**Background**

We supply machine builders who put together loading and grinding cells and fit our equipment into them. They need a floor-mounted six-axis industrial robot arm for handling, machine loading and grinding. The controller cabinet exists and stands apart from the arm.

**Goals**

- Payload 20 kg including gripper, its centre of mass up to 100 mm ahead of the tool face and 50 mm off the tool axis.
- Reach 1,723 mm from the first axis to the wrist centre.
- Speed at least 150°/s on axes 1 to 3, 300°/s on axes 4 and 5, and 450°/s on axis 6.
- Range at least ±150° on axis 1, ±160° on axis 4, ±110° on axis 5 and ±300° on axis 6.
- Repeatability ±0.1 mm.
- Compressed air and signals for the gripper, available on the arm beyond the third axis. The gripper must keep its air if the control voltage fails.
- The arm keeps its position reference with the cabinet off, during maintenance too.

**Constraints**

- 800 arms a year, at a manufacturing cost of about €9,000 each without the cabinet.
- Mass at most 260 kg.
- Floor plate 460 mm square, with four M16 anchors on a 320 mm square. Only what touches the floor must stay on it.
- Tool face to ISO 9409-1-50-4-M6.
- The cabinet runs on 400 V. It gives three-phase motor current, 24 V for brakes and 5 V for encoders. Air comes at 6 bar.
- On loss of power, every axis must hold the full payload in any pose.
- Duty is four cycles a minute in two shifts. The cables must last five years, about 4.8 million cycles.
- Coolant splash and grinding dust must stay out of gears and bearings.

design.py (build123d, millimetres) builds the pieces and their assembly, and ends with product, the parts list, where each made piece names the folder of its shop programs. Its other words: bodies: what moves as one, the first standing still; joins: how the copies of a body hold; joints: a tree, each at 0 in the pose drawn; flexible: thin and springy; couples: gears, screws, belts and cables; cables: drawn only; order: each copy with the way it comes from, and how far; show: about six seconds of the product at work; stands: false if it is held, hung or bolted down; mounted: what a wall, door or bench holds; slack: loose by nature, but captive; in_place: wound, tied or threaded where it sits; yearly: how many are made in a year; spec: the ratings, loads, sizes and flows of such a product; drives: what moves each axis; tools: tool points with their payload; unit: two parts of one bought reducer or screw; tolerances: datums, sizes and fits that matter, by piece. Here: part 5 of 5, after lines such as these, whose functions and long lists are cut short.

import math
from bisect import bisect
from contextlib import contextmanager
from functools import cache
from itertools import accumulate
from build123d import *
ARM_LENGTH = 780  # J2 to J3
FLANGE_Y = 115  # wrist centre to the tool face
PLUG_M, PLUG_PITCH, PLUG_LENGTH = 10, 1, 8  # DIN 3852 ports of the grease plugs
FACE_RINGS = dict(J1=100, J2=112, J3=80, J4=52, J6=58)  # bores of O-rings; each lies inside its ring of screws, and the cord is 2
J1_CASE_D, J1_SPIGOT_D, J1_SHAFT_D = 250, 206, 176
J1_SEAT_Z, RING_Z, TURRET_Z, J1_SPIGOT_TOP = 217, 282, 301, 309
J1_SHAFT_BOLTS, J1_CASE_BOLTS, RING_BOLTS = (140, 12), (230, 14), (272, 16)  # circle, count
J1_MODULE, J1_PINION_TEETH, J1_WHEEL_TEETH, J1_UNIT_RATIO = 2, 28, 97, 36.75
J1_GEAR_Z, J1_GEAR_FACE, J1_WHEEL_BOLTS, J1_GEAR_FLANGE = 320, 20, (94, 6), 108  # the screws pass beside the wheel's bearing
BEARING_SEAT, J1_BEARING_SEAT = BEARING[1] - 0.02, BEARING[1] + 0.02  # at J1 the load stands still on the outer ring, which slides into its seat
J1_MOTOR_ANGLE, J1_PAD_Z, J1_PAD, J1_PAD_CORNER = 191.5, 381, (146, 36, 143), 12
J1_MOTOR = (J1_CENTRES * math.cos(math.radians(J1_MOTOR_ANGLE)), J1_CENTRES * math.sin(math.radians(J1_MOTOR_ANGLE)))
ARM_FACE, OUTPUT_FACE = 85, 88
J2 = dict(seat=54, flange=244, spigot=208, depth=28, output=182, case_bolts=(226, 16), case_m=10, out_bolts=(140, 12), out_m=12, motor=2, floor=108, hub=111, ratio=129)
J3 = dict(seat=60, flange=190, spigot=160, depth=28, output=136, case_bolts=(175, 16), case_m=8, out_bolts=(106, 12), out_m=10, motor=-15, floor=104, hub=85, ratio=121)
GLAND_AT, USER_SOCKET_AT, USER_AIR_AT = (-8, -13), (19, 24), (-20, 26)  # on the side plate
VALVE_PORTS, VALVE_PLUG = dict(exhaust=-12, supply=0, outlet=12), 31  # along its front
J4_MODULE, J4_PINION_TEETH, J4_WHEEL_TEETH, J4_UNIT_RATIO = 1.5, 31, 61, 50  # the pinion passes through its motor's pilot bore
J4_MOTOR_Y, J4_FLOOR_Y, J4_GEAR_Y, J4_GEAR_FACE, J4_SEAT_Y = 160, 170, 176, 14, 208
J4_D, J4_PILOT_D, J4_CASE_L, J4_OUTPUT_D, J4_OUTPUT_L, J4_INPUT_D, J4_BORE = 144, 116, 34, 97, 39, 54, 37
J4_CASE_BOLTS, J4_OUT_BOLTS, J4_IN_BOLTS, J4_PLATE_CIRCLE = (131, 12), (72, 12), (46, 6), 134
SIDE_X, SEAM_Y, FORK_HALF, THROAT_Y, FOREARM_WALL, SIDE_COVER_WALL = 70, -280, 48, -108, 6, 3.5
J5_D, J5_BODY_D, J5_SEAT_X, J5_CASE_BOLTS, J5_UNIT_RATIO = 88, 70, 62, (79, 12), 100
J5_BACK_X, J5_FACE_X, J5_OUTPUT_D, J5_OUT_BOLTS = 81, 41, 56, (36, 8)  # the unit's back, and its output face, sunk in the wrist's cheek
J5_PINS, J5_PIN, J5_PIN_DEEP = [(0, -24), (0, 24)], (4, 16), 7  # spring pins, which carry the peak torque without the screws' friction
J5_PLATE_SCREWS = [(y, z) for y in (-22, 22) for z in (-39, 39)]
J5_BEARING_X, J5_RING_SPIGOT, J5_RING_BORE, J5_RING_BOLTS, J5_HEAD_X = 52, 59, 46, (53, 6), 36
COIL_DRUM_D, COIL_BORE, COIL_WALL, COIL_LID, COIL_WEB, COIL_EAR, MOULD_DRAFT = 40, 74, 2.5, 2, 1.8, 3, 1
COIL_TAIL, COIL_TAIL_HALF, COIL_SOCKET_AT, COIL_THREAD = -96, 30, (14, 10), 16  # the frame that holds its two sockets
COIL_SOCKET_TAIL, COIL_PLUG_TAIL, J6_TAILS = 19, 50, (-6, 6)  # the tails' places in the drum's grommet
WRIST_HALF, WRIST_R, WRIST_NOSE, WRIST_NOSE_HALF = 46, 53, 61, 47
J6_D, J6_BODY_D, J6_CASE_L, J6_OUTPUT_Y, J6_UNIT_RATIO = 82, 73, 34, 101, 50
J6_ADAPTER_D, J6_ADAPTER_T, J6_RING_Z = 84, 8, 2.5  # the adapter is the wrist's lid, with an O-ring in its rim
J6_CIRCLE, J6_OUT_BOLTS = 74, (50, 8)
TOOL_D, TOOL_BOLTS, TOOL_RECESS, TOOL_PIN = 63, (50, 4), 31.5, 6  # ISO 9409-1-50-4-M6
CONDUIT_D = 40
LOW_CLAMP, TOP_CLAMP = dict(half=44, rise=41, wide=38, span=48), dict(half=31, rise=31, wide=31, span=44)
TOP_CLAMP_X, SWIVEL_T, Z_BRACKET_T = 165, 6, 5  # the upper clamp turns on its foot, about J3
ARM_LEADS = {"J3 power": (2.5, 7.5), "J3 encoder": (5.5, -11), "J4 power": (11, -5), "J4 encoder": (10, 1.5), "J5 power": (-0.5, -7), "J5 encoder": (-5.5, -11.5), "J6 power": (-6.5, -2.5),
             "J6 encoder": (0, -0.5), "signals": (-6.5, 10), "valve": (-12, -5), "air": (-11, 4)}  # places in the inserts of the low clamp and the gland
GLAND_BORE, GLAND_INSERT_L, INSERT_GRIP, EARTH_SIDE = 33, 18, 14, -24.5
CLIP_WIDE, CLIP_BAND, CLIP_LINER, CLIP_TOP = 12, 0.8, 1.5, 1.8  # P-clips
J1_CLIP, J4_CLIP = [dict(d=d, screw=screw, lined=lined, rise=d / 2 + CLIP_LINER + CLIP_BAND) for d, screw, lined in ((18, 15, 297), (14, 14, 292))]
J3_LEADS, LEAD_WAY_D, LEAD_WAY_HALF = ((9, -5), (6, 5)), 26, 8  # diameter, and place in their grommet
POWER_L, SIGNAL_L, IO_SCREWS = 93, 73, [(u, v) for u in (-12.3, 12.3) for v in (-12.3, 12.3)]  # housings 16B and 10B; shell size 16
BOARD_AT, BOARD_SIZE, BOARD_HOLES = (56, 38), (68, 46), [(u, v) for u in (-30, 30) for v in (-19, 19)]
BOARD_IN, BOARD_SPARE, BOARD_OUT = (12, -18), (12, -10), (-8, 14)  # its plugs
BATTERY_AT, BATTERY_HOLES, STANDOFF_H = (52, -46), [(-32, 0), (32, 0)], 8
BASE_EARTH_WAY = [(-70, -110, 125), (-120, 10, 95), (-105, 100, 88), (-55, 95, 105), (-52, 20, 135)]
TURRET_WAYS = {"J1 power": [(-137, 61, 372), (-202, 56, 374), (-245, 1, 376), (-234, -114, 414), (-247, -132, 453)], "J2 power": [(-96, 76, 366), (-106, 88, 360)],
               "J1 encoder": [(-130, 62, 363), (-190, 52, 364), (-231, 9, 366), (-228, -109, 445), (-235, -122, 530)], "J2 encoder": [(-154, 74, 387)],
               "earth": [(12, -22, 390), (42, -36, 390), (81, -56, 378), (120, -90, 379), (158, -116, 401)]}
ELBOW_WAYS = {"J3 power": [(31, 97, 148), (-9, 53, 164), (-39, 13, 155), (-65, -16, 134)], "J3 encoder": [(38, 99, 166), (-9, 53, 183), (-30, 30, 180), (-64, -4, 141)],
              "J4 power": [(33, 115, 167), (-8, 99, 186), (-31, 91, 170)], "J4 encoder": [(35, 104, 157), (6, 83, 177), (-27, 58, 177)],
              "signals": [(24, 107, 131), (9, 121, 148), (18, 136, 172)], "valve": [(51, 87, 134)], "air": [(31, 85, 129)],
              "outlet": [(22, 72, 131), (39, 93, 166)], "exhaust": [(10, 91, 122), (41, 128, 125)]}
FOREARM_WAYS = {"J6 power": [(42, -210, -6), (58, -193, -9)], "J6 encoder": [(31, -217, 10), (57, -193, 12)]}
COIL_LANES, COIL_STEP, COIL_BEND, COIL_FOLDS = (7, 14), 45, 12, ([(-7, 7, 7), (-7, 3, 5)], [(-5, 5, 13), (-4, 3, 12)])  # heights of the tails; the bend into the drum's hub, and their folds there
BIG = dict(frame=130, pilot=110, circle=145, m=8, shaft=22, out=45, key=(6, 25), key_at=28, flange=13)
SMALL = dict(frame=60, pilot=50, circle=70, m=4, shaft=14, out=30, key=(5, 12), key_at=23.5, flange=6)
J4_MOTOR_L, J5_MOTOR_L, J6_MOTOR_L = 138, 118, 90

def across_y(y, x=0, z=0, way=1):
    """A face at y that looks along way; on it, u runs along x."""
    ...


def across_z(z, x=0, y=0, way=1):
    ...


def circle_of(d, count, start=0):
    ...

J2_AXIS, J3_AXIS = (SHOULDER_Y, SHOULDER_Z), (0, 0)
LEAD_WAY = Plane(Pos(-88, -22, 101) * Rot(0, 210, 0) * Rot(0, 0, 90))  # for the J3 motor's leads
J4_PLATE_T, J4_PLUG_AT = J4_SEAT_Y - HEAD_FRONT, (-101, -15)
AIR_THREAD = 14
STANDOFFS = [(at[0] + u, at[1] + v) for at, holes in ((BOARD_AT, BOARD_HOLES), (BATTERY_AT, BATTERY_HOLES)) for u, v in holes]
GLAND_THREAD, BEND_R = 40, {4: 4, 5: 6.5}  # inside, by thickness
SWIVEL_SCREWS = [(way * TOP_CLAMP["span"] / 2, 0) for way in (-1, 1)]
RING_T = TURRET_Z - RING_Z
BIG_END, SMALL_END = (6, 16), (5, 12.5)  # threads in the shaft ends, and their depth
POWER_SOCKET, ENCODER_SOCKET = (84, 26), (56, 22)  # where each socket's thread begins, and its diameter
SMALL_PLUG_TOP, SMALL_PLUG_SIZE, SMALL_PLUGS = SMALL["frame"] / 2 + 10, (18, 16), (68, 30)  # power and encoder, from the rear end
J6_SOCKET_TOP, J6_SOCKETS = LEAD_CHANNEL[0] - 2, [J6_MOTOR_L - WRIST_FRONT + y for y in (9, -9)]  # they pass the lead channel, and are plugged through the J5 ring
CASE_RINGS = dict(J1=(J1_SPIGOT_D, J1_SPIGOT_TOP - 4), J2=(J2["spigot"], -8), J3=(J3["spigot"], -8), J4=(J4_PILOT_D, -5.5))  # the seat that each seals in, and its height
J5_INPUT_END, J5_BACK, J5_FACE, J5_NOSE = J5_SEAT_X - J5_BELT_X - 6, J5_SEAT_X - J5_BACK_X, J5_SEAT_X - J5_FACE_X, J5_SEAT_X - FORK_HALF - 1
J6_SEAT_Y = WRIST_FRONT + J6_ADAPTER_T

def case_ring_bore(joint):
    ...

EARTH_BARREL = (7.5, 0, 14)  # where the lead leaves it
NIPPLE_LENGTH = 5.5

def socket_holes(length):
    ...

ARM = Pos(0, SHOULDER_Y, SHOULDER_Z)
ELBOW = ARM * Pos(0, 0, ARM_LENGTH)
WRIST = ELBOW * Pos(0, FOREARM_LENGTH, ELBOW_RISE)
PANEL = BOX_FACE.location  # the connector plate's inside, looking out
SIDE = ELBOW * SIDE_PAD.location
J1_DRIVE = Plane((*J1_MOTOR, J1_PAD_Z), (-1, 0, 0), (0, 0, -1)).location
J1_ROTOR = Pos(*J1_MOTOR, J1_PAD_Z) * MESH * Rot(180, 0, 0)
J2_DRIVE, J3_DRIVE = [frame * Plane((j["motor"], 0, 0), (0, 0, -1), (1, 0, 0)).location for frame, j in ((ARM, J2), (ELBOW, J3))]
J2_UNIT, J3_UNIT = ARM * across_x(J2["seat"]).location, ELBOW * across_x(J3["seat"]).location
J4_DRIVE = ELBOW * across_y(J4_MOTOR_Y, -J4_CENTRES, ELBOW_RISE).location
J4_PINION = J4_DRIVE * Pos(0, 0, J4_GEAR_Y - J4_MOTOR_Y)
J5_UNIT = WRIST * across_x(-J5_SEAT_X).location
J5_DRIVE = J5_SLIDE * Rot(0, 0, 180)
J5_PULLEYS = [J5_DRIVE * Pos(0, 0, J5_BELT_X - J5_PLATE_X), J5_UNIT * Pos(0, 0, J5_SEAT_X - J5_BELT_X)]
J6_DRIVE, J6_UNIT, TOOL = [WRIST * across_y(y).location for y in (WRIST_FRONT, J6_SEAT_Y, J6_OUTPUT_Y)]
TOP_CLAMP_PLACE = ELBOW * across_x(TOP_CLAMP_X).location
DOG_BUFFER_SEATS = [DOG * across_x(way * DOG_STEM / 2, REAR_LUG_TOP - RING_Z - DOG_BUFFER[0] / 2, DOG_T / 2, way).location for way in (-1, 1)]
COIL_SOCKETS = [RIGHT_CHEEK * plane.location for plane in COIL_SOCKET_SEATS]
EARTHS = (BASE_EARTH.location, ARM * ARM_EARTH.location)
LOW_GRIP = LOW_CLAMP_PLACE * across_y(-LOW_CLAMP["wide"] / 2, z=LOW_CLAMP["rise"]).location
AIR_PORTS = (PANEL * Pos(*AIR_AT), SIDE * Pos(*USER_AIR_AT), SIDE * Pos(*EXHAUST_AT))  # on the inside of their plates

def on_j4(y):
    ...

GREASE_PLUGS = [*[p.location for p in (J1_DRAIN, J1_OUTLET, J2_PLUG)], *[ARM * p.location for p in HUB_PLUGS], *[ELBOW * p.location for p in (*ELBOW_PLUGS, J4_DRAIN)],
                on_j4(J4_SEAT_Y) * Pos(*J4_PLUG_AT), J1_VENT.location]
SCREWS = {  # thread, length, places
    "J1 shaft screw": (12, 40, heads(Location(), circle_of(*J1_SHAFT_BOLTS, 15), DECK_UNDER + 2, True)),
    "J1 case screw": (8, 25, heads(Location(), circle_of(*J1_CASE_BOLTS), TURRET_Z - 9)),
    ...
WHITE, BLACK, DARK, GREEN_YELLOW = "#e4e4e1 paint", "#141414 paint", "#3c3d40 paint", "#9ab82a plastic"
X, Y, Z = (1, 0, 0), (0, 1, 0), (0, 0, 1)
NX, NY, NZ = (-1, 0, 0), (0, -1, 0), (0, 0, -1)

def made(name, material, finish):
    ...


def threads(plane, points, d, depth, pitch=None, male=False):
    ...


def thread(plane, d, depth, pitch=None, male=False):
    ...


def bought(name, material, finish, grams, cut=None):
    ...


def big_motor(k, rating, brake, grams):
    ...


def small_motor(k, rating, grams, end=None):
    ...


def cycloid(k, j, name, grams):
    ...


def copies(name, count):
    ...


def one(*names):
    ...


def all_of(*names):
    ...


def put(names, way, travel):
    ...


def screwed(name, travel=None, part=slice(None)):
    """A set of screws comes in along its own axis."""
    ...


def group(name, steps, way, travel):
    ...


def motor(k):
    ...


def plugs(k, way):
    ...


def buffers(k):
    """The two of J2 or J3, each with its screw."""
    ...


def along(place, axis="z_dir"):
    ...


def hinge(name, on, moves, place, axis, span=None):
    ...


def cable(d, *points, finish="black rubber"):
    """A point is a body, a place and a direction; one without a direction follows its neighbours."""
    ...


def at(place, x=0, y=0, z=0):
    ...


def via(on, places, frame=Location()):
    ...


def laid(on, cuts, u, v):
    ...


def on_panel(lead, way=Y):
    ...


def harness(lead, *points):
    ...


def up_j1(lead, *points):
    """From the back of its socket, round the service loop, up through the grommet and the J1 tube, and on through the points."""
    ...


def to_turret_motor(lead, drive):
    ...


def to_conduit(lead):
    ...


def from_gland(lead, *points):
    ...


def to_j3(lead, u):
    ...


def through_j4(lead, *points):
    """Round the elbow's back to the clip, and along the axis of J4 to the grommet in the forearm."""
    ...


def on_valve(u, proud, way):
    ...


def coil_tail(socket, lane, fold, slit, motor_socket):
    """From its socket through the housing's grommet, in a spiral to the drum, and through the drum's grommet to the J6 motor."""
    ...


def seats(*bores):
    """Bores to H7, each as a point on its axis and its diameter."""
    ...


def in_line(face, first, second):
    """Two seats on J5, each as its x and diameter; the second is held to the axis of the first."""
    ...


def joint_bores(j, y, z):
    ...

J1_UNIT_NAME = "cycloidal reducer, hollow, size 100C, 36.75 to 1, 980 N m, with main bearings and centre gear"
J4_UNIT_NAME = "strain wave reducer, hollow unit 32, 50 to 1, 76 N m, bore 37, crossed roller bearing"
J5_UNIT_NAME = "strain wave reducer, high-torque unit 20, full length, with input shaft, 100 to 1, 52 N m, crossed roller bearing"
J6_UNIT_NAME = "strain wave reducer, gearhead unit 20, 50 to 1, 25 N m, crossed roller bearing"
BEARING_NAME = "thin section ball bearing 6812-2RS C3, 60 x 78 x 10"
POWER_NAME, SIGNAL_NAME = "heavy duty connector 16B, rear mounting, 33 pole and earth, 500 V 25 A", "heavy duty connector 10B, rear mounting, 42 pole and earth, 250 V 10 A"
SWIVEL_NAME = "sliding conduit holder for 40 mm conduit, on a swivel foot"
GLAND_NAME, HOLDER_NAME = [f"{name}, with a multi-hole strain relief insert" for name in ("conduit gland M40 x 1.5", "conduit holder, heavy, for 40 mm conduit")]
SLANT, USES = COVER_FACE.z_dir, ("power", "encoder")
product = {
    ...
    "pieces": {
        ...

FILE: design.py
        **made("Stop dog", "structural steel S355", WHITE), **made("Floor cover", "mild steel S235", "zinc steel"), **made("Connector gasket", "foam", "black rubber"), **made("Backup board", "FR4", "green"),
        **made("Base bracket", "mild steel S235", "zinc steel"), **made("Stop buffer", "acetal (POM)", "#e4e4e1 plastic"), **made("Forearm bracket", "mild steel S235", "zinc steel"),
        **made("Coil drum", "acetal (POM)", "#e4e4e1 plastic"), **made("Coil housing", "acetal (POM)", "#e4e4e1 plastic"),
        **big_motor(1, "2 kW, 6.4 N m", 16, 9300), **big_motor(2, "3 kW, 9.8 N m", 22, 10200), **big_motor(3, "1.5 kW, 4.9 N m", 16, 8500),
        **small_motor(4, "600 W, 1.9 N m", 1900), **small_motor(5, "400 W, 1.27 N m", 1500), **small_motor(6, "200 W, 0.64 N m", 1100, SMALL_END),
        "J1 reducer case": bought(J1_UNIT_NAME, "alloy steel", "polished steel", 8200, threads(across_z(RING_Z), circle_of(*J1_CASE_BOLTS), 8, 20)),
        "J1 reducer shaft": bought(J1_UNIT_NAME, "alloy steel", "bright steel", 11300, threads(across_z(J1_SEAT_Z, way=-1), circle_of(*J1_SHAFT_BOLTS, 15), 12, 25)),
        "J1 centre gear": bought(J1_UNIT_NAME, "alloy steel", "bright steel", 1000, threads(across_z(J1_GEAR_Z), circle_of(*J1_WHEEL_BOLTS), 6, 14)),
        "J1 centre bearing outer ring": bought(J1_UNIT_NAME, "bearing steel", "bright steel", 70), "J1 centre bearing inner ring": bought(J1_UNIT_NAME, "bearing steel", "bright steel", 35),
        **cycloid(2, J2, "cycloidal reducer, size 110E, 129 to 1, 1078 N m, with main bearings and input gear", 17900),
        **cycloid(3, J3, "cycloidal reducer, size 40E, 121 to 1, 412 N m, with main bearings and input gear", 9700),
        "J4 reducer case": bought(J4_UNIT_NAME, "alloy steel", "polished steel", 2300),
        "J4 reducer output": bought(J4_UNIT_NAME, "bearing steel", "bright steel", 900, threads(across_z(J4_OUTPUT_L), circle_of(*J4_OUT_BOLTS), 5, 10)),
        "J4 wave generator": bought(J4_UNIT_NAME, "alloy steel", "bright steel", 300, threads(across_z(J4_GEAR_Y + J4_GEAR_FACE - J4_SEAT_Y, way=-1), circle_of(*J4_IN_BOLTS), 4, 6.6)),
        "J5 reducer case": bought(J5_UNIT_NAME, "alloy steel", "bright steel", 740),
        "J5 reducer output": bought(J5_UNIT_NAME, "bearing steel", "bright steel", 370, threads(across_z(J5_FACE), circle_of(*J5_OUT_BOLTS, 22.5), 5, 12)),
        "J5 wave generator": bought(J5_UNIT_NAME, "alloy steel", "bright steel", 170),
        "J6 reducer case": bought(J6_UNIT_NAME, "alloy steel", "blackened steel", 650),
        "J6 reducer output": bought(J6_UNIT_NAME, "bearing steel", "blackened steel", 240, threads(across_z(J6_OUTPUT_Y - J6_SEAT_Y), circle_of(*J6_OUT_BOLTS, 22.5), 4, 9)),
        "J6 wave generator": bought(J6_UNIT_NAME, "alloy steel", "bright steel", 90),
        "Bearing outer ring": bought(BEARING_NAME, "bearing steel", "bright steel", 70), "Bearing inner ring": bought(BEARING_NAME, "bearing steel", "bright steel", 35),
        "J1 tube seal": bought("shaft seal 50 x 72 x 8", "rubber NBR", "black rubber", 20), "Input seal": bought("shaft seal 40 x 62 x 7", "rubber NBR", "black rubber", 15),
        "J4 tube seal": bought("shaft seal 35 x 52 x 7", "rubber NBR", "black rubber", 11),
        **{f"{k} O-ring": {"bought": f"ORING {bore}x2", "material": "rubber NBR"}
           for k, bore in (*FACE_RINGS.items(), *((f"{k} case", case_ring_bore(k)) for k in CASE_RINGS), ("J1 motor", BIG["pilot"]))},
        "Small motor O-ring": {"bought": f"ORING {SMALL['pilot']}x1.5", "material": "rubber NBR"}, "J6 adapter O-ring": {"bought": f"ORING {J6_ADAPTER_D - 3}x1.5", "material": "rubber NBR"},
        "Draw screw seal": bought("bonded seal M6, 6.7 x 11 x 1, nitrile", "steel", "zinc steel", 0.5),
        "J1 cable grommet": bought("split cable entry grommet with strain relief, for a 44 hole", "rubber EPDM", "black rubber", 20),
        "Cable sleeve": bought("rubber hose NBR, 48 bore, 5 wall, cut to 115, with a 16 hole", "rubber NBR", "black rubber", 112),
        "Sleeve plug": bought("rubber plug with a 22 head, for a 16 hole", "rubber NBR", "black rubber", 3),
        **{name: bought(f"split cable entry grommet with strain relief, for a 26 hole and {leads}", "rubber EPDM", "black rubber", 10)
           for name, leads in (("J3 lead grommet", "two leads"), ("J4 cable grommet", "four leads"), ("Drum grommet", "two flat leads"))},
        "Flat grommet": bought("slit strain relief grommet for flat cable, 2 thick and 14 wide", "rubber EPDM", "black rubber", 1.5),
        **{f"J{k} clip {part}": {**bought(f"P-clip DIN 3016, {clip['d']} x {CLIP_WIDE}, rubber lined, for M5", *kind), "flexible": True} for k, clip in ((1, J1_CLIP), (4, J4_CLIP))
           for part, kind in (("band", ("steel", "zinc steel", 6)), ("liner", ("rubber EPDM", "black rubber", 2)))},
        **{name: piece for use, poles in (("power", "M-coded, 5 pole and earth, 630 V 8 A"), ("encoder", "A-coded, 8 pole")) for name, piece in (
            (f"J6 {use} socket", bought(f"shielded M12 socket, rear mounting M16 x 1.5, {poles}", "brass", "nickel", 20, thread(across_z(8), COIL_THREAD, 8 + COIL_WALL, 1.5, True) + thread(across_z(8), 12, 7.5, 1))),
            (f"J6 {use} plug", bought(f"shielded M12 plug, moulded on, {poles}", "TPU", "black plastic", 18, thread(across_z(8), 12, 7, 1, True))))},
        "Socket nut": bought("lock nut M16 x 1.5, 19 across flats", "brass", "nickel", 3, thread(Plane.XY, COIL_THREAD, 3, 1.5)),
        "J1 tube bush": bought("edge guard bush for a 44 hole", "PA6", "black plastic", 4), "J4 tube bush": bought("edge guard bush for a 29 hole", "PA6", "black plastic", 3),
        "Earth terminal": bought("crimp ring terminal M5, 2.5 mm2, bent 90 degrees", "copper", "nickel", 2),
        **{name: bought(f"timing pulley HTD 5M, 20 teeth, 9 mm belt, {kind}, bore 14, keyway", "aluminium", "aluminium", 20, thread(across_y(13), 4, 6))
           for name, kind in (("Pulley", "flanged"), ("Plain pulley", "without flanges"))},
        "Timing belt": {**bought("timing belt HTD 5M, 5 mm pitch, 9 wide, endless, 420 long, 84 teeth", "rubber", "black rubber", 13), "flexible": True},
        "Large key": bought("parallel key DIN 6885 A 6 x 6 x 25", "steel", "bright steel", 7), "Small key": bought("parallel key DIN 6885 A 5 x 5 x 12", "steel", "bright steel", 2),
        "End washer": bought("shaft end washer 6.6 x 28 x 3", "steel", "zinc steel", 14), "J6 end washer": bought("shaft end washer 5.3 x 20 x 2", "steel", "zinc steel", 4.5),
        "Stop dog dowel": bought("hardened dowel pin 10 m6 x 28, steel, ISO 8734", "steel", "bright steel", 17),
        "J5 output pin": bought("slotted spring pin ISO 8752, 4 x 16", "spring steel", "blackened steel", 1),
        "Set screw": {"bought": "ISO4026 M4x5"}, "Plate dowel": {"bought": "ISO2338 6x16"}, "Slide washer": {"bought": "ISO7089 M4"},
        **{name: bought("diamond locating pin 6 x 16, ground shank r6", "steel", "bright steel", 3) for name in ("Plate diamond pin", "Root diamond pin")},
        "Wrist diamond pin": bought("diamond locating pin 3 x 10, ground shank r6", "steel", "bright steel", 0.5),
        "Grease plug": bought("screw plug M10 x 1, DIN 3852-11, with captive NBR seal", "steel", "zinc steel", 7, thread(Plane.XY, PLUG_M, PLUG_LENGTH, PLUG_PITCH, True)),
        "Grease nipple": bought("grease nipple DIN 71412 A, M10 x 1", "steel", "zinc steel", 6, thread(Plane.XY, PLUG_M, NIPPLE_LENGTH, PLUG_PITCH, True)),
        "Dog buffer": bought("polyurethane buffer pad 18 x 18 x 2, 95 Shore A", "TPU", "#d8d8d4 plastic", 0.8),
        "Power plug": bought("angled circular plug, 3 pole and earth 630 V 35 A, with 2 brake contacts", "aluminium", DARK, 150, thread(across_z(12), POWER_SOCKET[1], 12, 1)),
        "Encoder plug": bought("angled circular plug, 7 pole, shielded", "aluminium", DARK, 110, thread(across_z(12), ENCODER_SOCKET[1], 12, 1)),
        **{f"{use} socket housing": bought(name, "aluminium", "#eeeeee paint", 170, threads(across_z(0, way=-1), socket_holes(length), 4, 5.5))
           for use, name, length in (("Power", POWER_NAME, POWER_L), ("Encoder", SIGNAL_NAME, SIGNAL_L))},
        "Power socket insert": bought(POWER_NAME, "PC V0", "#c9c9c6 plastic", 80),
        "Encoder socket insert": bought(SIGNAL_NAME, "PC V0", "#a9a9a6 plastic", 60),
        "IO socket": bought("circular flange socket, shell 16, 19 pole", "brass", "nickel", 40),
        "User socket": bought("circular flange socket, M18 x 1 coupling, 19 pole", "aluminium", BLACK, 15, thread(across_z(18), 18, 11, 1, True)),
        "User plug": bought("circular plug, M18 x 1 coupling, 19 pole", "aluminium", BLACK, 35, thread(across_z(18), 18, 11, 1)),
        "Air port": bought("push-in bulkhead union for 6 mm tube, M14 x 1", "brass", "nickel", 25, thread(Plane.XY, AIR_THREAD, 14, 1, True)),
        "Air port nut": bought("bulkhead lock nut M14 x 1, 17 across flats", "brass", "nickel", 4, thread(Plane.XY, AIR_THREAD, 5, 1)),
        "Conduit gland": bought(GLAND_NAME, "PA6", "black plastic", 45, thread(Plane.XY, GLAND_THREAD, 12, 1.5, True)),
        "Gland nut": bought("gland lock ring M40 x 1.5", "PA6", "black plastic", 6, thread(across_z(6), GLAND_THREAD, 6, 1.5)),
        "Low clamp": bought(HOLDER_NAME, "PA6", "black plastic", 150, threads(across_z(0, way=-1), [(way * LOW_CLAMP["span"] / 2, 0) for way in (-1, 1)], 6, 18)),
        "Top clamp": bought(SWIVEL_NAME, "PA6", "#4a4a4c plastic", 55),
        "Top clamp foot": bought(SWIVEL_NAME, "aluminium", BLACK, 20, threads(across_z(-SWIVEL_T, way=-1), SWIVEL_SCREWS, 5, SWIVEL_T)),
        "Gland insert": bought(GLAND_NAME, "rubber EPDM", "black rubber", 11), "Low clamp insert": bought(HOLDER_NAME, "rubber EPDM", "black rubber", 30),
        "Solenoid valve": bought("solenoid valve 3/2, bistable, two 24 V 1 W coils on one plug, three 6 mm push-in ports", "aluminium", "aluminium", 70),
        "Silencer": bought("plug-in silencer, 6 mm stem", "HDPE", "black plastic", 2),
        "Encoder battery": bought("lithium backup battery, 2 x ER14505, 3.6 V 5.2 Ah, in holder", "PP", "#5b3f8c plastic", 50),
        "Standoff": bought("tapped weld stud ISO 13918 IT, M3, 6 x 8", "stainless steel 304", "stainless steel", 1.5, thread(across_z(STANDOFF_H), 3, 6.5)),
        **{name: {"bought": f"ISO4762 M{m}x{length}", "finish": "zinc steel" if name in ("J2 case screw", "J3 case screw", "Forearm screw") else "blackened steel"} for name, (m, length, _) in SCREWS.items()},
    },
    "bodies": {
        "base": one("Base"),
        "turret": one("Turret", "Turret ring", "J1 reducer case", "Bearing outer ring-1", "J1 tube seal", "J1 motor stator", "J1 motor brake", "J1 motor encoder", "J2 motor stator", "J2 motor brake",
                      "J2 motor encoder", "J2 reducer case", "Input seal-1", "Low bracket", "Low clamp", "Stop dog", "J1 case O-ring", "J1 motor O-ring", "J2 case O-ring",
                      "Stop dog dowel", "Grease nipple", "Grease plug-2", "Grease plug-3", "Grease plug-10", "Low clamp insert", "J1 clip band", "J1 clip liner")
        + copies("Power plug", 2) + copies("Encoder plug", 2) + copies("Dog buffer", 2) + copies("Stop buffer", 2)
        + all_of("J1 case screw", "Turret screw", "Stop dog screw", "J1 motor screw", "J2 motor screw", "J2 case screw", "Low bracket screw", "Low clamp screw", "J1 clip screw", "J2 buffer screw"),
        "J1 centre gear": one("J1 centre gear", "J1 wheel", "J1 centre bearing inner ring", "Bearing inner ring-1") + all_of("J1 wheel screw"),
        "J1 rotor": one("J1 motor rotor", "Large key-1", "J1 pinion", "End washer", "J1 pinion screw"),
        "J2 rotor": one("J2 motor rotor", "Large key-2", "J2 input gear", "Draw screw seal-1", "J2 draw screw"),
        "lower arm": one("Lower arm", "J2 reducer output", "J3 reducer output", "J2 O-ring", "J3 O-ring", "Top bracket", "Top clamp foot", "Grease plug-4", "Grease plug-5", "Earth terminal-2", "Earth screw-2")
        + all_of("J2 output screw", "J3 output screw", "Top bracket screw", "Top clamp screw"),
        "top clamp": one("Top clamp"),
        "elbow": one("Elbow housing", "Elbow cover", "J3 reducer case", "Input seal-2", "J3 motor stator", "J3 motor brake", "J3 motor encoder", "Power plug-3", "Encoder plug-3", "Side plate", "Conduit gland",
                     "Gland nut", "User socket", "User plug", "Air port-2", "Solenoid valve", "J4 motor stator", "J4 motor adapter", "J4 tube seal", "J4 front plate", "J4 reducer case", "Grease plug-6", "Grease plug-7",
                     "Air port nut-2", "J3 lead grommet", "J3 case O-ring", "J4 case O-ring", "Small motor O-ring-1", "Plate dowel", "Plate diamond pin", "Grease plug-8", "Grease plug-9",
                     "Gland insert", "Air port-3", "Air port nut-3", "Silencer", "J4 clip band", "J4 clip liner", "Stop buffer-3", "Stop buffer-4")
        + all_of("J4 clip screw", "J3 buffer screw", "J3 motor screw", "J3 case screw", "J4 motor screw", "J4 adapter screw", "J4 plate screw", "J4 case screw", "Elbow cover screw", "Valve screw", "Side plate screw", "User socket screw"),
        "J3 rotor": one("J3 motor rotor", "Large key-3", "J3 input gear", "Draw screw seal-2", "J3 draw screw"),
        "J4 rotor": one("J4 motor rotor", "Small key-1", "J4 pinion", "Set screw-1"),
        "J4 input": one("J4 wave generator", "J4 wheel") + all_of("J4 wheel screw"),
        "forearm": one("Forearm", "Root ring", "J4 reducer output", "J4 cable tube", "J5 motor stator", "J5 motor plate", "Jack block", "Timing belt", "J5 reducer case", "Bearing outer ring-2", "J4 O-ring", "J4 tube bush",
                       "Root diamond pin", "Forearm bracket", "J4 cable grommet", "Coil housing", "Flat grommet", "J6 power socket", "J6 encoder socket", "J6 power plug", "J6 encoder plug")
        + copies("Side cover", 2) + copies("Slide washer", len(J5_PLATE_SCREWS)) + copies("Socket nut", len(COIL_SOCKETS))
        + all_of("Forearm bracket screw", "Coil housing screw", "J4 output screw", "Forearm screw", "J5 case screw", "J5 motor screw", "J5 slide screw", "Jack block screw", "Jack screw", "Side cover screw"),
        "J5 rotor": one("J5 motor rotor", "Small key-2", "Pulley-1", "Set screw-2"),
        "J5 input": one("J5 wave generator", "Small key-3", "Plain pulley", "Set screw-3"),
        "wrist": one("Wrist body", "J5 reducer output", "J5 hollow ring", "Bearing inner ring-2", "J6 motor stator", "J6 adapter", "J6 reducer case", "Wrist diamond pin", "Small motor O-ring-2", "J6 O-ring", "J6 adapter O-ring",
                     "Coil drum", "Drum grommet")
        + copies("J5 output pin", len(J5_PINS)) + all_of("Coil drum screw", "J5 output screw", "J5 ring screw", "J6 motor screw", "J6 case screw"),
        "J6 rotor": one("J6 motor rotor", "Small key-4", "J6 wave generator", "J6 end washer", "J6 end screw"),
        "flange": one("Tool flange", "J6 reducer output") + all_of("Flange screw"),
    },
    # The screws of drives, stops and brackets and the set screws go in with medium thread lock. Liquid gasket closes the faces of the
    # J4 motor adapter, J4 front plate, J6 reducer case, side plate and the three cast covers. Neither is drawn or listed as a join
    "joins": [
        *[[*one(a, b), "press"] for a, b in (
            ("J1 cable tube", "Base"), ("J4 cable tube", "Root ring"),
            ("Bearing inner ring-1", "J1 wheel"), ("Bearing outer ring-2", "Forearm"), ("Bearing inner ring-2", "J5 hollow ring"),
            ("J1 cable grommet", "Base bracket"), ("J3 lead grommet", "Elbow housing"), ("Plate diamond pin", "Elbow housing"), ("Root diamond pin", "Root ring"), ("Wrist diamond pin", "Wrist body"),
            ("J4 cable grommet", "Forearm bracket"), ("Drum grommet", "Coil drum"), ("Flat grommet", "Coil housing"), ("Silencer", "Air port-3"),
            # seals, bushes and dowels are drawn at their nominal size, without the oversize that they are sold with
            ("J1 tube seal", "Turret"), ("Input seal-1", "Turret"), ("Input seal-2", "Elbow housing"), ("J4 tube seal", "Elbow housing"), ("J1 tube bush-1", "J1 cable tube"), ("J1 tube bush-2", "J1 cable tube"),
            ("J4 tube bush", "J4 cable tube"), ("Plate dowel", "Elbow housing"), ("Stop dog dowel", "Stop dog"), ("Sleeve plug", "Cable sleeve"), ("J5 output pin-1", "J5 reducer output"), ("J5 output pin-2", "J5 reducer output"))],
        *[[pad, "Stop dog-1", "glue"] for pad in copies("Dog buffer", len(DOG_BUFFER_SEATS))],
        [*one("Cable sleeve", "Base bracket"), "glue"],
        *[[standoff, "Connector plate-1", "weld"] for standoff in copies("Standoff", len(STANDOFFS))],
    ],

    "joints": [
        hinge("J1", "base", "turret", Pos(0, 0, RING_Z), Z, [-170, 170]),
        hinge("J2", "turret", "lower arm", J2_UNIT, X, [-155, 80]),
        hinge("J3", "lower arm", "elbow", J3_UNIT, X, [-80, 160]),
        hinge("J4", "elbow", "forearm", on_j4(J4_SEAT_Y + 24), Y, [-180, 180]),
        hinge("J5", "forearm", "wrist", WRIST, X, [-130, 130]),
        hinge("J6", "wrist", "flange", TOOL, Y, [-360, 360]),
        hinge("J1 centre gear", "turret", "J1 centre gear", Pos(0, 0, J1_GEAR_Z), Z),
        hinge("J1 rotor", "turret", "J1 rotor", J1_DRIVE, Z),
        hinge("J2 rotor", "turret", "J2 rotor", J2_DRIVE, X),
        hinge("J3 rotor", "elbow", "J3 rotor", J3_DRIVE, X),
        hinge("J4 input", "elbow", "J4 input", on_j4(J4_SEAT_Y), Y),
        hinge("J4 rotor", "elbow", "J4 rotor", J4_DRIVE, Y),
        hinge("J5 input", "forearm", "J5 input", J5_UNIT, X),
        hinge("J5 rotor", "forearm", "J5 rotor", J5_DRIVE, X),
        hinge("J6 rotor", "wrist", "J6 rotor", J6_DRIVE, Y),
        {**hinge("top clamp", "lower arm", "top clamp", TOP_CLAMP_PLACE, X), "slack": True},  # the conduit turns it
    ],
    "couples": [
        {"follows": "J1 centre gear", "drive": "J1", "ratio": -J1_UNIT_RATIO, "between": one("J1 centre gear", "J1 reducer shaft"), "unit": True},
        {"follows": "J1 rotor", "drive": "J1 centre gear", "ratio": -J1_WHEEL_TEETH / J1_PINION_TEETH, "between": one("J1 pinion", "J1 wheel")},
        {"follows": "J2 rotor", "drive": "J2", "ratio": J2["ratio"], "between": one("J2 input gear", "J2 reducer output"), "unit": True},
        {"follows": "J3 rotor", "drive": "J3", "ratio": -J3["ratio"], "between": one("J3 input gear", "J3 reducer output"), "unit": True},
        {"follows": "J4 input", "drive": "J4", "ratio": -J4_UNIT_RATIO, "between": one("J4 wave generator", "J4 reducer output"), "unit": True},
        {"follows": "J4 rotor", "drive": "J4 input", "ratio": -J4_WHEEL_TEETH / J4_PINION_TEETH, "between": one("J4 pinion", "J4 wheel")},
        {"follows": "J5 input", "drive": "J5", "ratio": -J5_UNIT_RATIO, "between": one("J5 wave generator", "J5 reducer output"), "unit": True},
        {"follows": "J5 rotor", "drive": "J5 input", "between": one("Pulley", "Plain pulley"), "belt": "Timing belt-1"},
        {"follows": "J6 rotor", "drive": "J6", "ratio": -J6_UNIT_RATIO, "between": one("J6 wave generator", "J6 reducer output"), "unit": True},
    ],
    # Rated: the lesser of the reducer's rating and motor x ratio x 0.8 (cycloidal) or 0.7 (strain wave). Peak: likewise, with three times the motor's torque.
    # At these speeds the motors run at 3820, 3660, 3730, 5900, 6000 and 4580 rpm. Each brake holds three times the worst standing load on its axis.
    "drives": [{"joint": f"J{k}", "by": motor(k)[:2], "rated": rated, "peak": peak, "speed": speed, "brake": True}
               for k, (rated, peak, speed) in enumerate(((650, 1950, 180), (1010, 2695, 170), (412, 1029, 185), (76, 216, 360), (52, 107, 360), (22, 56, 550)), 1)],
    "tools": [{"on": "Tool flange-1", "at": list(at(WRIST, y=FLANGE_Y)), "payload_kg": 20}],
    # Supply, all from the controller's cabinet, whose two-channel stop circuit cuts the six inverters and drops the brakes:
    #   motors, three phases from a 540 V link, by the power socket: J1 7 A (21 peak) and J2 10 A (30 peak) on 2.5 mm2, J3 5 A (15 peak) on 1.5 mm2, J4 to J6 3.5 A (11 peak) at most on 0.75 mm2;
    #   brakes, 24 V 3.5 A in all, each from its own output, on a pair of 0.25 mm2 in its motor's power lead;
    #   the power socket gives each phase of J1 and J2 two contacts (50 A) and the other phases one, and the brakes one each and two for their common return: 32 of its 33;
    #   earth, a core of each power lead, which reaches turret, elbow and forearm by their motors' bare seats, and the wrist by the J6 adapter, whose faces are masked from the anodising;
    #   base and lower arm have a lead from the power socket and a screw of their own;
    #   encoders, 5 V 1 A with a serial pair each, by the encoder socket; 3.6 V 0.3 mA from the battery through the backup board while the cabinet is off;
    #   user signals and the valve, 24 V 2 A, by the IO socket to the user socket on the elbow; air, 6 bar, from the air port through the valve to the elbow's port.
    # The leads are torsion cable with thin-walled ETFE cores, 2.6 across for 2.5 mm2, 1.6 for 0.75 and 1 for 0.25, in a screen and a PUR jacket.
    # Each motor has its own two from the base's sockets, with no joint on the way but J6's. They are threaded from above, and their crimped contacts then latch into the inserts.
    # A loop on the base's floor lets the connector plate come out 250 with all leads on, for that work and to change the battery.
    # J1 twists them between the base's grommet and the turret's clip, over 520, or the low clamp's insert, over 580; J4 between the elbow's clip and the forearm's grommet, over 480.
    # Eleven run on inside the conduit to the gland's insert, and are not drawn in it
    # J6's two plug into the coil, a screened flat cable of 600 V for 10 million bends, which a grommet grips on each side of J5.
    # The valve keeps its state without power, so the tool keeps its air; it blows off outside the elbow.
    # The conduit is held at the low clamp and the gland. It slides in the top clamp, which turns after it; bowed in the arm it is 1350 long, and J2 and J3 at their worst ask 1335.
    "cables": [
        *[to_turret_motor(f"J{k} {use}", drive) for k, drive in ((1, J1_DRIVE), (2, J2_DRIVE)) for use in USES],
        *[to_conduit(lead) for lead in ARM_LEADS],
        up_j1("earth", *via("turret", TURRET_WAYS["earth"]), *laid("turret", [LOW_GRIP, LOW_GRIP * Pos(0, 0, LOW_CLAMP["wide"] + 3)], EARTH_SIDE, 0), ("turret", (206, 90, 440), (-0.1, 0.8, 0.6)),
              ("lower arm", at(ARM, 170, -6, 24), (-1, 0.3, 0.4)), ("lower arm", at(EARTHS[1], *EARTH_BARREL), NX)),
        cable(CONDUIT_D, *laid("turret", [LOW_GRIP * Pos(0, 0, z) for z in (INSERT_GRIP, LOW_CLAMP["wide"] + 3)], 0, 0),
              ("turret", (242, 80, 402), Y), ("lower arm", at(ARM, 232, 22, 10), (-0.1, 0, 1)), ("lower arm", at(ARM, 219, -6, 140), (-0.1, -0.3, 1)),
              *[("lower arm", at(ARM, *bow), Z) for bow in ((209, -26, 270), (204, 24, 470), (190, -8, 650))],
              *[("top clamp", at(TOP_CLAMP_PLACE, y=y, z=TOP_CLAMP["rise"]), Z) for y in (-16, 16)],
              ("elbow", at(ELBOW, 193, 50, 97), (-0.15, 0.7, 0.7)), ("elbow", at(SIDE, *GLAND_AT, 36), NX), ("elbow", at(SIDE, *GLAND_AT, 12), NX)),
        *[to_j3(f"J3 {use}", u) for use, (_, u) in zip(USES, J3_LEADS)],
        *[from_gland(f"J4 {use}", ("elbow", at(J4_DRIVE, SMALL_PLUG_TOP - 5, -SMALL_PLUG_SIZE[1] / 2, z - J4_MOTOR_L), NZ)) for use, z in zip(USES, SMALL_PLUGS)],
        *[through_j4(f"J5 {use}", ("forearm", at(J5_DRIVE, SMALL_PLUG_TOP, 0, z - J5_MOTOR_L), Y)) for use, z in zip(USES, SMALL_PLUGS)],
        *[through_j4(f"J6 {use}", *via("forearm", FOREARM_WAYS[f"J6 {use}"], WRIST), ("forearm", at(socket, z=COIL_PLUG_TAIL), Y)) for use, socket in zip(USES, COIL_SOCKETS)],
        *[coil_tail(*tail) for tail in zip(COIL_SOCKETS, COIL_LANES, COIL_FOLDS, J6_TAILS, J6_SOCKETS[::-1])],
        from_gland("signals", ("elbow", at(SIDE, *USER_SOCKET_AT, -9), X)), from_gland("valve", on_valve(VALVE_PLUG, 12, NY)), from_gland("air", on_valve(VALVE_PORTS["supply"], 6, NY)),
        *[harness("air", on_valve(VALVE_PORTS[tube], 6, Y), *via("elbow", ELBOW_WAYS[tube], ELBOW), ("elbow", at(port, z=-11), X)) for tube, port in zip(("outlet", "exhaust"), AIR_PORTS[1:])],
        harness("earth", on_panel("base earth"), *via("base", BASE_EARTH_WAY), ("base", at(EARTHS[0], *EARTH_BARREL), Z)),
        *[cable(1.6, ("base", at(PANEL * Pos(*BATTERY_AT), 12 + u, 8, -STANDOFF_H - 17), Y), ("base", at(PANEL * Pos(*BOARD_AT) * Pos(u, 0), *BOARD_IN, -STANDOFF_H - 7), NY), finish=colour)
          for u, colour in ((-1, "red plastic"), (1, "black plastic"))],
        cable(4, ("base", at(PANEL * Pos(*BOARD_AT), *BOARD_OUT, -STANDOFF_H - 7), Y), ("base", at(PANEL, 22, 42, -42)), on_panel("backup", NY)),
    ],
    # The robot is lifted by two eye bolts, in the turret's crown and on top of the lower arm, with J2 at -35 and J3 at -70; its weight then hangs between and under them.
    "order": [
        {"put": one("Base")},
        put(one("J1 cable tube"), Z, 30), put(one("Earth terminal-1"), NZ, 20), screwed("Earth screw", 25, slice(0, 1)), put(one("Grease plug-1"), X, 20),
        *group("turret", [
            {"put": one("Turret")},
            put(one("J1 tube seal"), NZ, 70),
            *group("J1 reducer", [
                {"put": one("J1 reducer shaft", "J1 reducer case", "J1 centre gear", "J1 centre bearing outer ring", "J1 centre bearing inner ring")},
                put(one("Turret ring"), Z, 50), screwed("J1 case screw"), put(one("J1 case O-ring"), Z, 10),
                *group("J1 wheel", [{"put": one("J1 wheel")}, put(one("Bearing outer ring-1", "Bearing inner ring-1"), Z, 15)], Z, 20),
                screwed("J1 wheel screw", 45), put(one("J1 O-ring"), NZ, 10)], NZ, 70),
            screwed("Turret screw", 75),
            *group("stop dog", [{"put": one("Stop dog")}, put(one("Stop dog dowel"), Z, 25), *[put([pad], along(seat), 10) for pad, seat in zip(copies("Dog buffer", 2), DOG_BUFFER_SEATS)]], NZ, 25),
            screwed("Stop dog screw", 75)], Z, 160),
        screwed("J1 shaft screw", 245), put(one("J1 tube bush-1"), Z, 15), put(one("J1 tube bush-2"), NZ, 15),
        *group("base bracket", [{"put": one("Base bracket")}, put(one("Cable sleeve"), Z, 20), put(one("Sleeve plug"), NY, 15)], NZ, 210), screwed("Base bracket screw"), put(one("J1 cable grommet"), NZ, 20), put(one("J1 motor O-ring"), Z, 10),
        put(one("J1 clip band", "J1 clip liner", "Grease plug-10"), Z, 20), screwed("J1 clip screw"),
        *group("J1 motor", [{"put": motor(1)}, put(one("Large key-1"), along(J1_ROTOR, "x_dir"), 10), put(one("J1 pinion"), NZ, 45), put(one("End washer"), NZ, 20), screwed("J1 pinion screw", 30)], Z, 320),
        screwed("J1 motor screw", 240), plugs(1, NX),
        put(one("Grease plug-2"), X, 15), put(one("Grease nipple", "Grease plug-3"), NX, 15),
        *buffers(2), put(one("Input seal-1"), X, 60),
        *group("J2 reducer", [{"put": one("J2 reducer case", "J2 reducer output", "J2 input gear")}, put(one("J2 case O-ring"), NX, 25)], X, 80), screwed("J2 case screw"),
        *group("J2 motor", [{"put": motor(2)}, put(one("Large key-2"), NZ, 10)], NX, 200),
        screwed("J2 motor screw", 240), put(one("Draw screw seal-1"), X, 30), screwed("J2 draw screw", 60), plugs(2, NZ),
        put(one("J2 O-ring"), X, 10),
        *group("lower arm", [{"put": one("Lower arm")}, put(one("Grease plug-4", "Grease plug-5", "Earth terminal-2"), X, 20), screwed("Earth screw", 25, slice(1, 2))], X, 40),
        screwed("J2 output screw", 190),
        *group("low clamp", [{"put": one("Low bracket")}, put(one("Low clamp", "Low clamp insert"), Z, 10), screwed("Low clamp screw")], NY, 200),
        screwed("Low bracket screw"),
        *group("elbow", [
            {"put": one("Elbow housing")},
            *buffers(3), put(one("Input seal-2"), X, 80),
            *group("J3 reducer", [{"put": one("J3 reducer case", "J3 reducer output", "J3 input gear")}, put(one("J3 case O-ring"), NX, 25)], X, 100), screwed("J3 case screw"),
            *group("J3 motor", [{"put": motor(3)}, put(one("Large key-3"), NZ, 10)], NX, 200),
            screwed("J3 motor screw", 240), put(one("Draw screw seal-2"), X, 30), screwed("J3 draw screw", 80), plugs(3, NZ), put(one("J3 O-ring"), X, 10),
            put(one("J3 lead grommet"), -LEAD_WAY.z_dir, 20), put(one("J4 tube seal"), Y, 55), put(one("J4 motor adapter"), Y, 45),
            screwed("J4 adapter screw", 50), put(one("Plate dowel", "Plate diamond pin"), Y, 15), put(one("J4 front plate"), Y, 20), screwed("J4 plate screw"),
            *group("J4 reducer", [{"put": one("J4 reducer case", "J4 reducer output", "J4 wave generator")}, put(one("J4 case O-ring"), NY, 25),
                                  put(one("J4 wheel"), NY, 15), screwed("J4 wheel screw"), put(one("J4 O-ring"), Y, 10)], Y, 50),
            screwed("J4 case screw", 50),
            *group("root ring", [{"put": one("Root ring")}, put(one("J4 cable tube"), Y, 130), put(one("Root diamond pin"), Y, 15), put(one("J4 tube bush"), NY, 15)], Y, 130),
            screwed("J4 output screw", 35),
            *group("J4 motor", [{"put": motor(4)}, put(one("Small motor O-ring-1"), Y, 35), put(one("Small key-1"), along(J4_DRIVE, "x_dir"), 10),
                                put(one("J4 pinion"), Y, 30), put(one("Set screw-1"), along(J4_PINION, "y_dir"), 40)], NY, 260),
            screwed("J4 motor screw", 220), *[put([f"Grease plug-{k}"], along(GREASE_PLUGS[k - 1]), 15) for k in range(6, 10)],
            put(one("Solenoid valve"), Z, 20), screwed("Valve screw"), put(one("J4 clip band", "J4 clip liner"), Z, 20), screwed("J4 clip screw"),
            *group("side plate", [{"put": one("Side plate")}, put(one("Air port-2", "Air port-3"), X, 20), put(one("Air port nut-2", "Air port nut-3"), NX, 15), put(one("Silencer"), X, 15),
                                  put(one("Conduit gland", "Gland insert"), X, 20), put(one("Gland nut"), NX, 15), put(one("User socket"), X, 20), screwed("User socket screw", 25),
                                  put(one("User plug"), X, 20)], X, 20),
            screwed("Side plate screw")], NX, 60),
        screwed("J3 output screw", 110),
        *group("top clamp", [{"put": one("Top bracket")}, put(one("Top clamp foot", "Top clamp"), X, 10), screwed("Top clamp screw")], X, 80), screwed("Top bracket screw", 80),
        *group("forearm", [
            {"put": one("Forearm")},
            put(one("Wrist body"), Y, 120),
            *group("J5 reducer", [{"put": one("J5 reducer case", "J5 reducer output", "J5 wave generator")}, put(copies("J5 output pin", len(J5_PINS)), X, 15)], NX, 50),
            screwed("J5 case screw"), screwed("J5 output screw", 130),
            *group("J5 bearing", [{"put": one("J5 hollow ring")}, put(one("Bearing outer ring-2", "Bearing inner ring-2"), NX, 25)], X, 35),
            screwed("J5 ring screw"), put(one("Wrist diamond pin"), Y, 15),
            *group("J6 drive", [{"put": motor(6)}, put(one("Small motor O-ring-2"), Y, 35), put(one("J6 adapter"), Y, 40), screwed("J6 motor screw", 110), put(one("Small key-4"), X, 10), put(one("J6 O-ring"), Y, 30),
                                put(one("J6 adapter O-ring"), Y, 15), put(one("J6 wave generator"), Y, 35), put(one("J6 end washer"), Y, 10), screwed("J6 end screw"),
                                put(one("J6 reducer case", "J6 reducer output"), Y, 40)], Y, 105),
            screwed("J6 case screw", 60), put(one("Tool flange"), Y, 10), screwed("Flange screw"),
            put(one("Coil drum"), X, 20), screwed("Coil drum screw", 30), put(one("Drum grommet"), X, 40),
            *group("coil housing", [{"put": one("Coil housing")}, put(one("J6 power socket", "J6 encoder socket"), -along(COIL_SOCKETS[0]), 12), put(copies("Socket nut", 2), along(COIL_SOCKETS[0]), 12),
                                    put(one("Flat grommet"), NX, 25)], X, 30),
            screwed("Coil housing screw", 30), put(one("J6 power plug", "J6 encoder plug"), along(COIL_SOCKETS[0]), 10),
            *group("forearm bracket", [{"put": one("Forearm bracket")}, put(one("J4 cable grommet"), NY, 15)], X, 100), screwed("Forearm bracket screw"),
            put(one("Small key-3"), Y, 10), put(one("Plain pulley"), NX, 20), put(one("Set screw-3"), along(J5_PULLEYS[1], "y_dir"), 20),
            *group("J5 motor", [{"put": motor(5)}, put(one("J5 motor plate"), NX, 40), screwed("J5 motor screw", 140), put(one("Small key-2"), NY, 10), put(one("Pulley-1"), NX, 20),
                                put(one("Set screw-2"), along(J5_PULLEYS[0], "y_dir"), 20)], NX, 160),
            put(copies("Slide washer", len(J5_PLATE_SCREWS)), NX, 40), screwed("J5 slide screw", 40), put(one("Jack block"), NX, 20), screwed("Jack block screw"), screwed("Jack screw"),
            {"put": one("Timing belt"), "in_place": "wound"}], Y, 30),  # the endless belt goes over the motor's flanges, slides onto the plain pulley, and is then jacked tight
        *[{"put": all_of("Forearm screw")[3 * k:3 * k + 3], "path": [[0, 30, 0], [u, 0, -v]]} for k, (u, v) in enumerate(circle_of(400, 4, 45))],
        put(one("Side cover-1"), NX, 40), screwed("Side cover screw", 35, slice(0, 6)), put(one("Side cover-2"), X, 40), screwed("Side cover screw", 35, slice(6, 12)),
        put(one("Elbow cover"), SLANT, 60), screwed("Elbow cover screw", 55),
        put(one("Connector gasket"), NY, 10),
        *group("connector plate", [
            {"put": one("Connector plate")}, put(copies("Standoff", len(STANDOFFS)), Y, 15),
            put(one("Power socket housing", "Power socket insert"), NY, 10), put(one("Encoder socket housing", "Encoder socket insert"), NY, 10), screwed("Housing screw"),
            put(one("IO socket"), NY, 20), screwed("IO socket screw", 25), put(one("Air port-1"), NY, 20), put(one("Air port nut-1"), Y, 15),
            put(one("Backup board"), Y, 10), screwed("Board screw"), put(one("Encoder battery"), Y, 10), screwed("Battery screw", 25)], NY, 40),
        screwed("Panel screw"), put(one("Floor cover"), NZ, 20), screwed("Floor cover screw"),
    ],
    "show": [
        {"move": {"J1": -55, "J2": -35, "J3": 10, "J5": -65}, "seconds": 1.3},
        {"move": {"J2": -50, "J3": 10, "J5": -50, "J6": 90}, "seconds": 0.6},
        {"move": {"J2": -10, "J3": 25, "J5": -60}, "seconds": 0.8},
        {"move": {"J1": 120, "J4": 90, "J5": 70, "J6": -270}, "seconds": 1.6},
        {"move": {"J2": -45, "J3": 5, "J4": 0, "J5": -50}, "seconds": 1},
        {"move": {"J1": 0, "J2": 0, "J3": 0, "J5": 0, "J6": 0}, "seconds": 1.3},
    ],
    "tolerances": {
        "Base": seats(((0, 0, J1_SEAT_Z + 3), J1_SHAFT_D)),
        "Turret ring": seats(((0, 0, RING_T / 2), J1_SPIGOT_D)),
        "Turret": seats(((0, 0, TURRET_Z + 4), J1_SPIGOT_D), ((*J1_MOTOR, J1_PAD_Z - 4), BIG["pilot"]), *joint_bores(J2, *J2_AXIS)),
        "Lower arm": seats(((OUTPUT_FACE - 1, 0, 0), J2["output"]), ((OUTPUT_FACE - 1, 0, ARM_LENGTH), J3["output"])),
        "Elbow housing": seats(*joint_bores(J3, *J3_AXIS)),
        "J4 front plate": seats(((0, 0, J4_PLATE_T / 2), J4_PILOT_D)),
        "Forearm": in_line((SIDE_X, 0, 47), (J5_BEARING_X + 5, BEARING_SEAT), (7 - J5_SEAT_X, J5_BODY_D)),
        "Wrist body": in_line((-J5_FACE_X, 25, 0), (-J5_FACE_X - 2, J5_OUTPUT_D), (WRIST_HALF - 1.3, J5_RING_SPIGOT)),
        "Tool flange": seats(((0, 0, 11), TOOL_RECESS)),
    },
    "stands": False,
    "mounted": ["Base-1"],
    "spec": {"grams": 235000, "watts": 2000, "volts": 400, "flows": [{"of": "air", "bar": 6, "in": list(AIR_PORTS[0].position), "out": list(AIR_PORTS[1].position), "bore": 4}]},
}
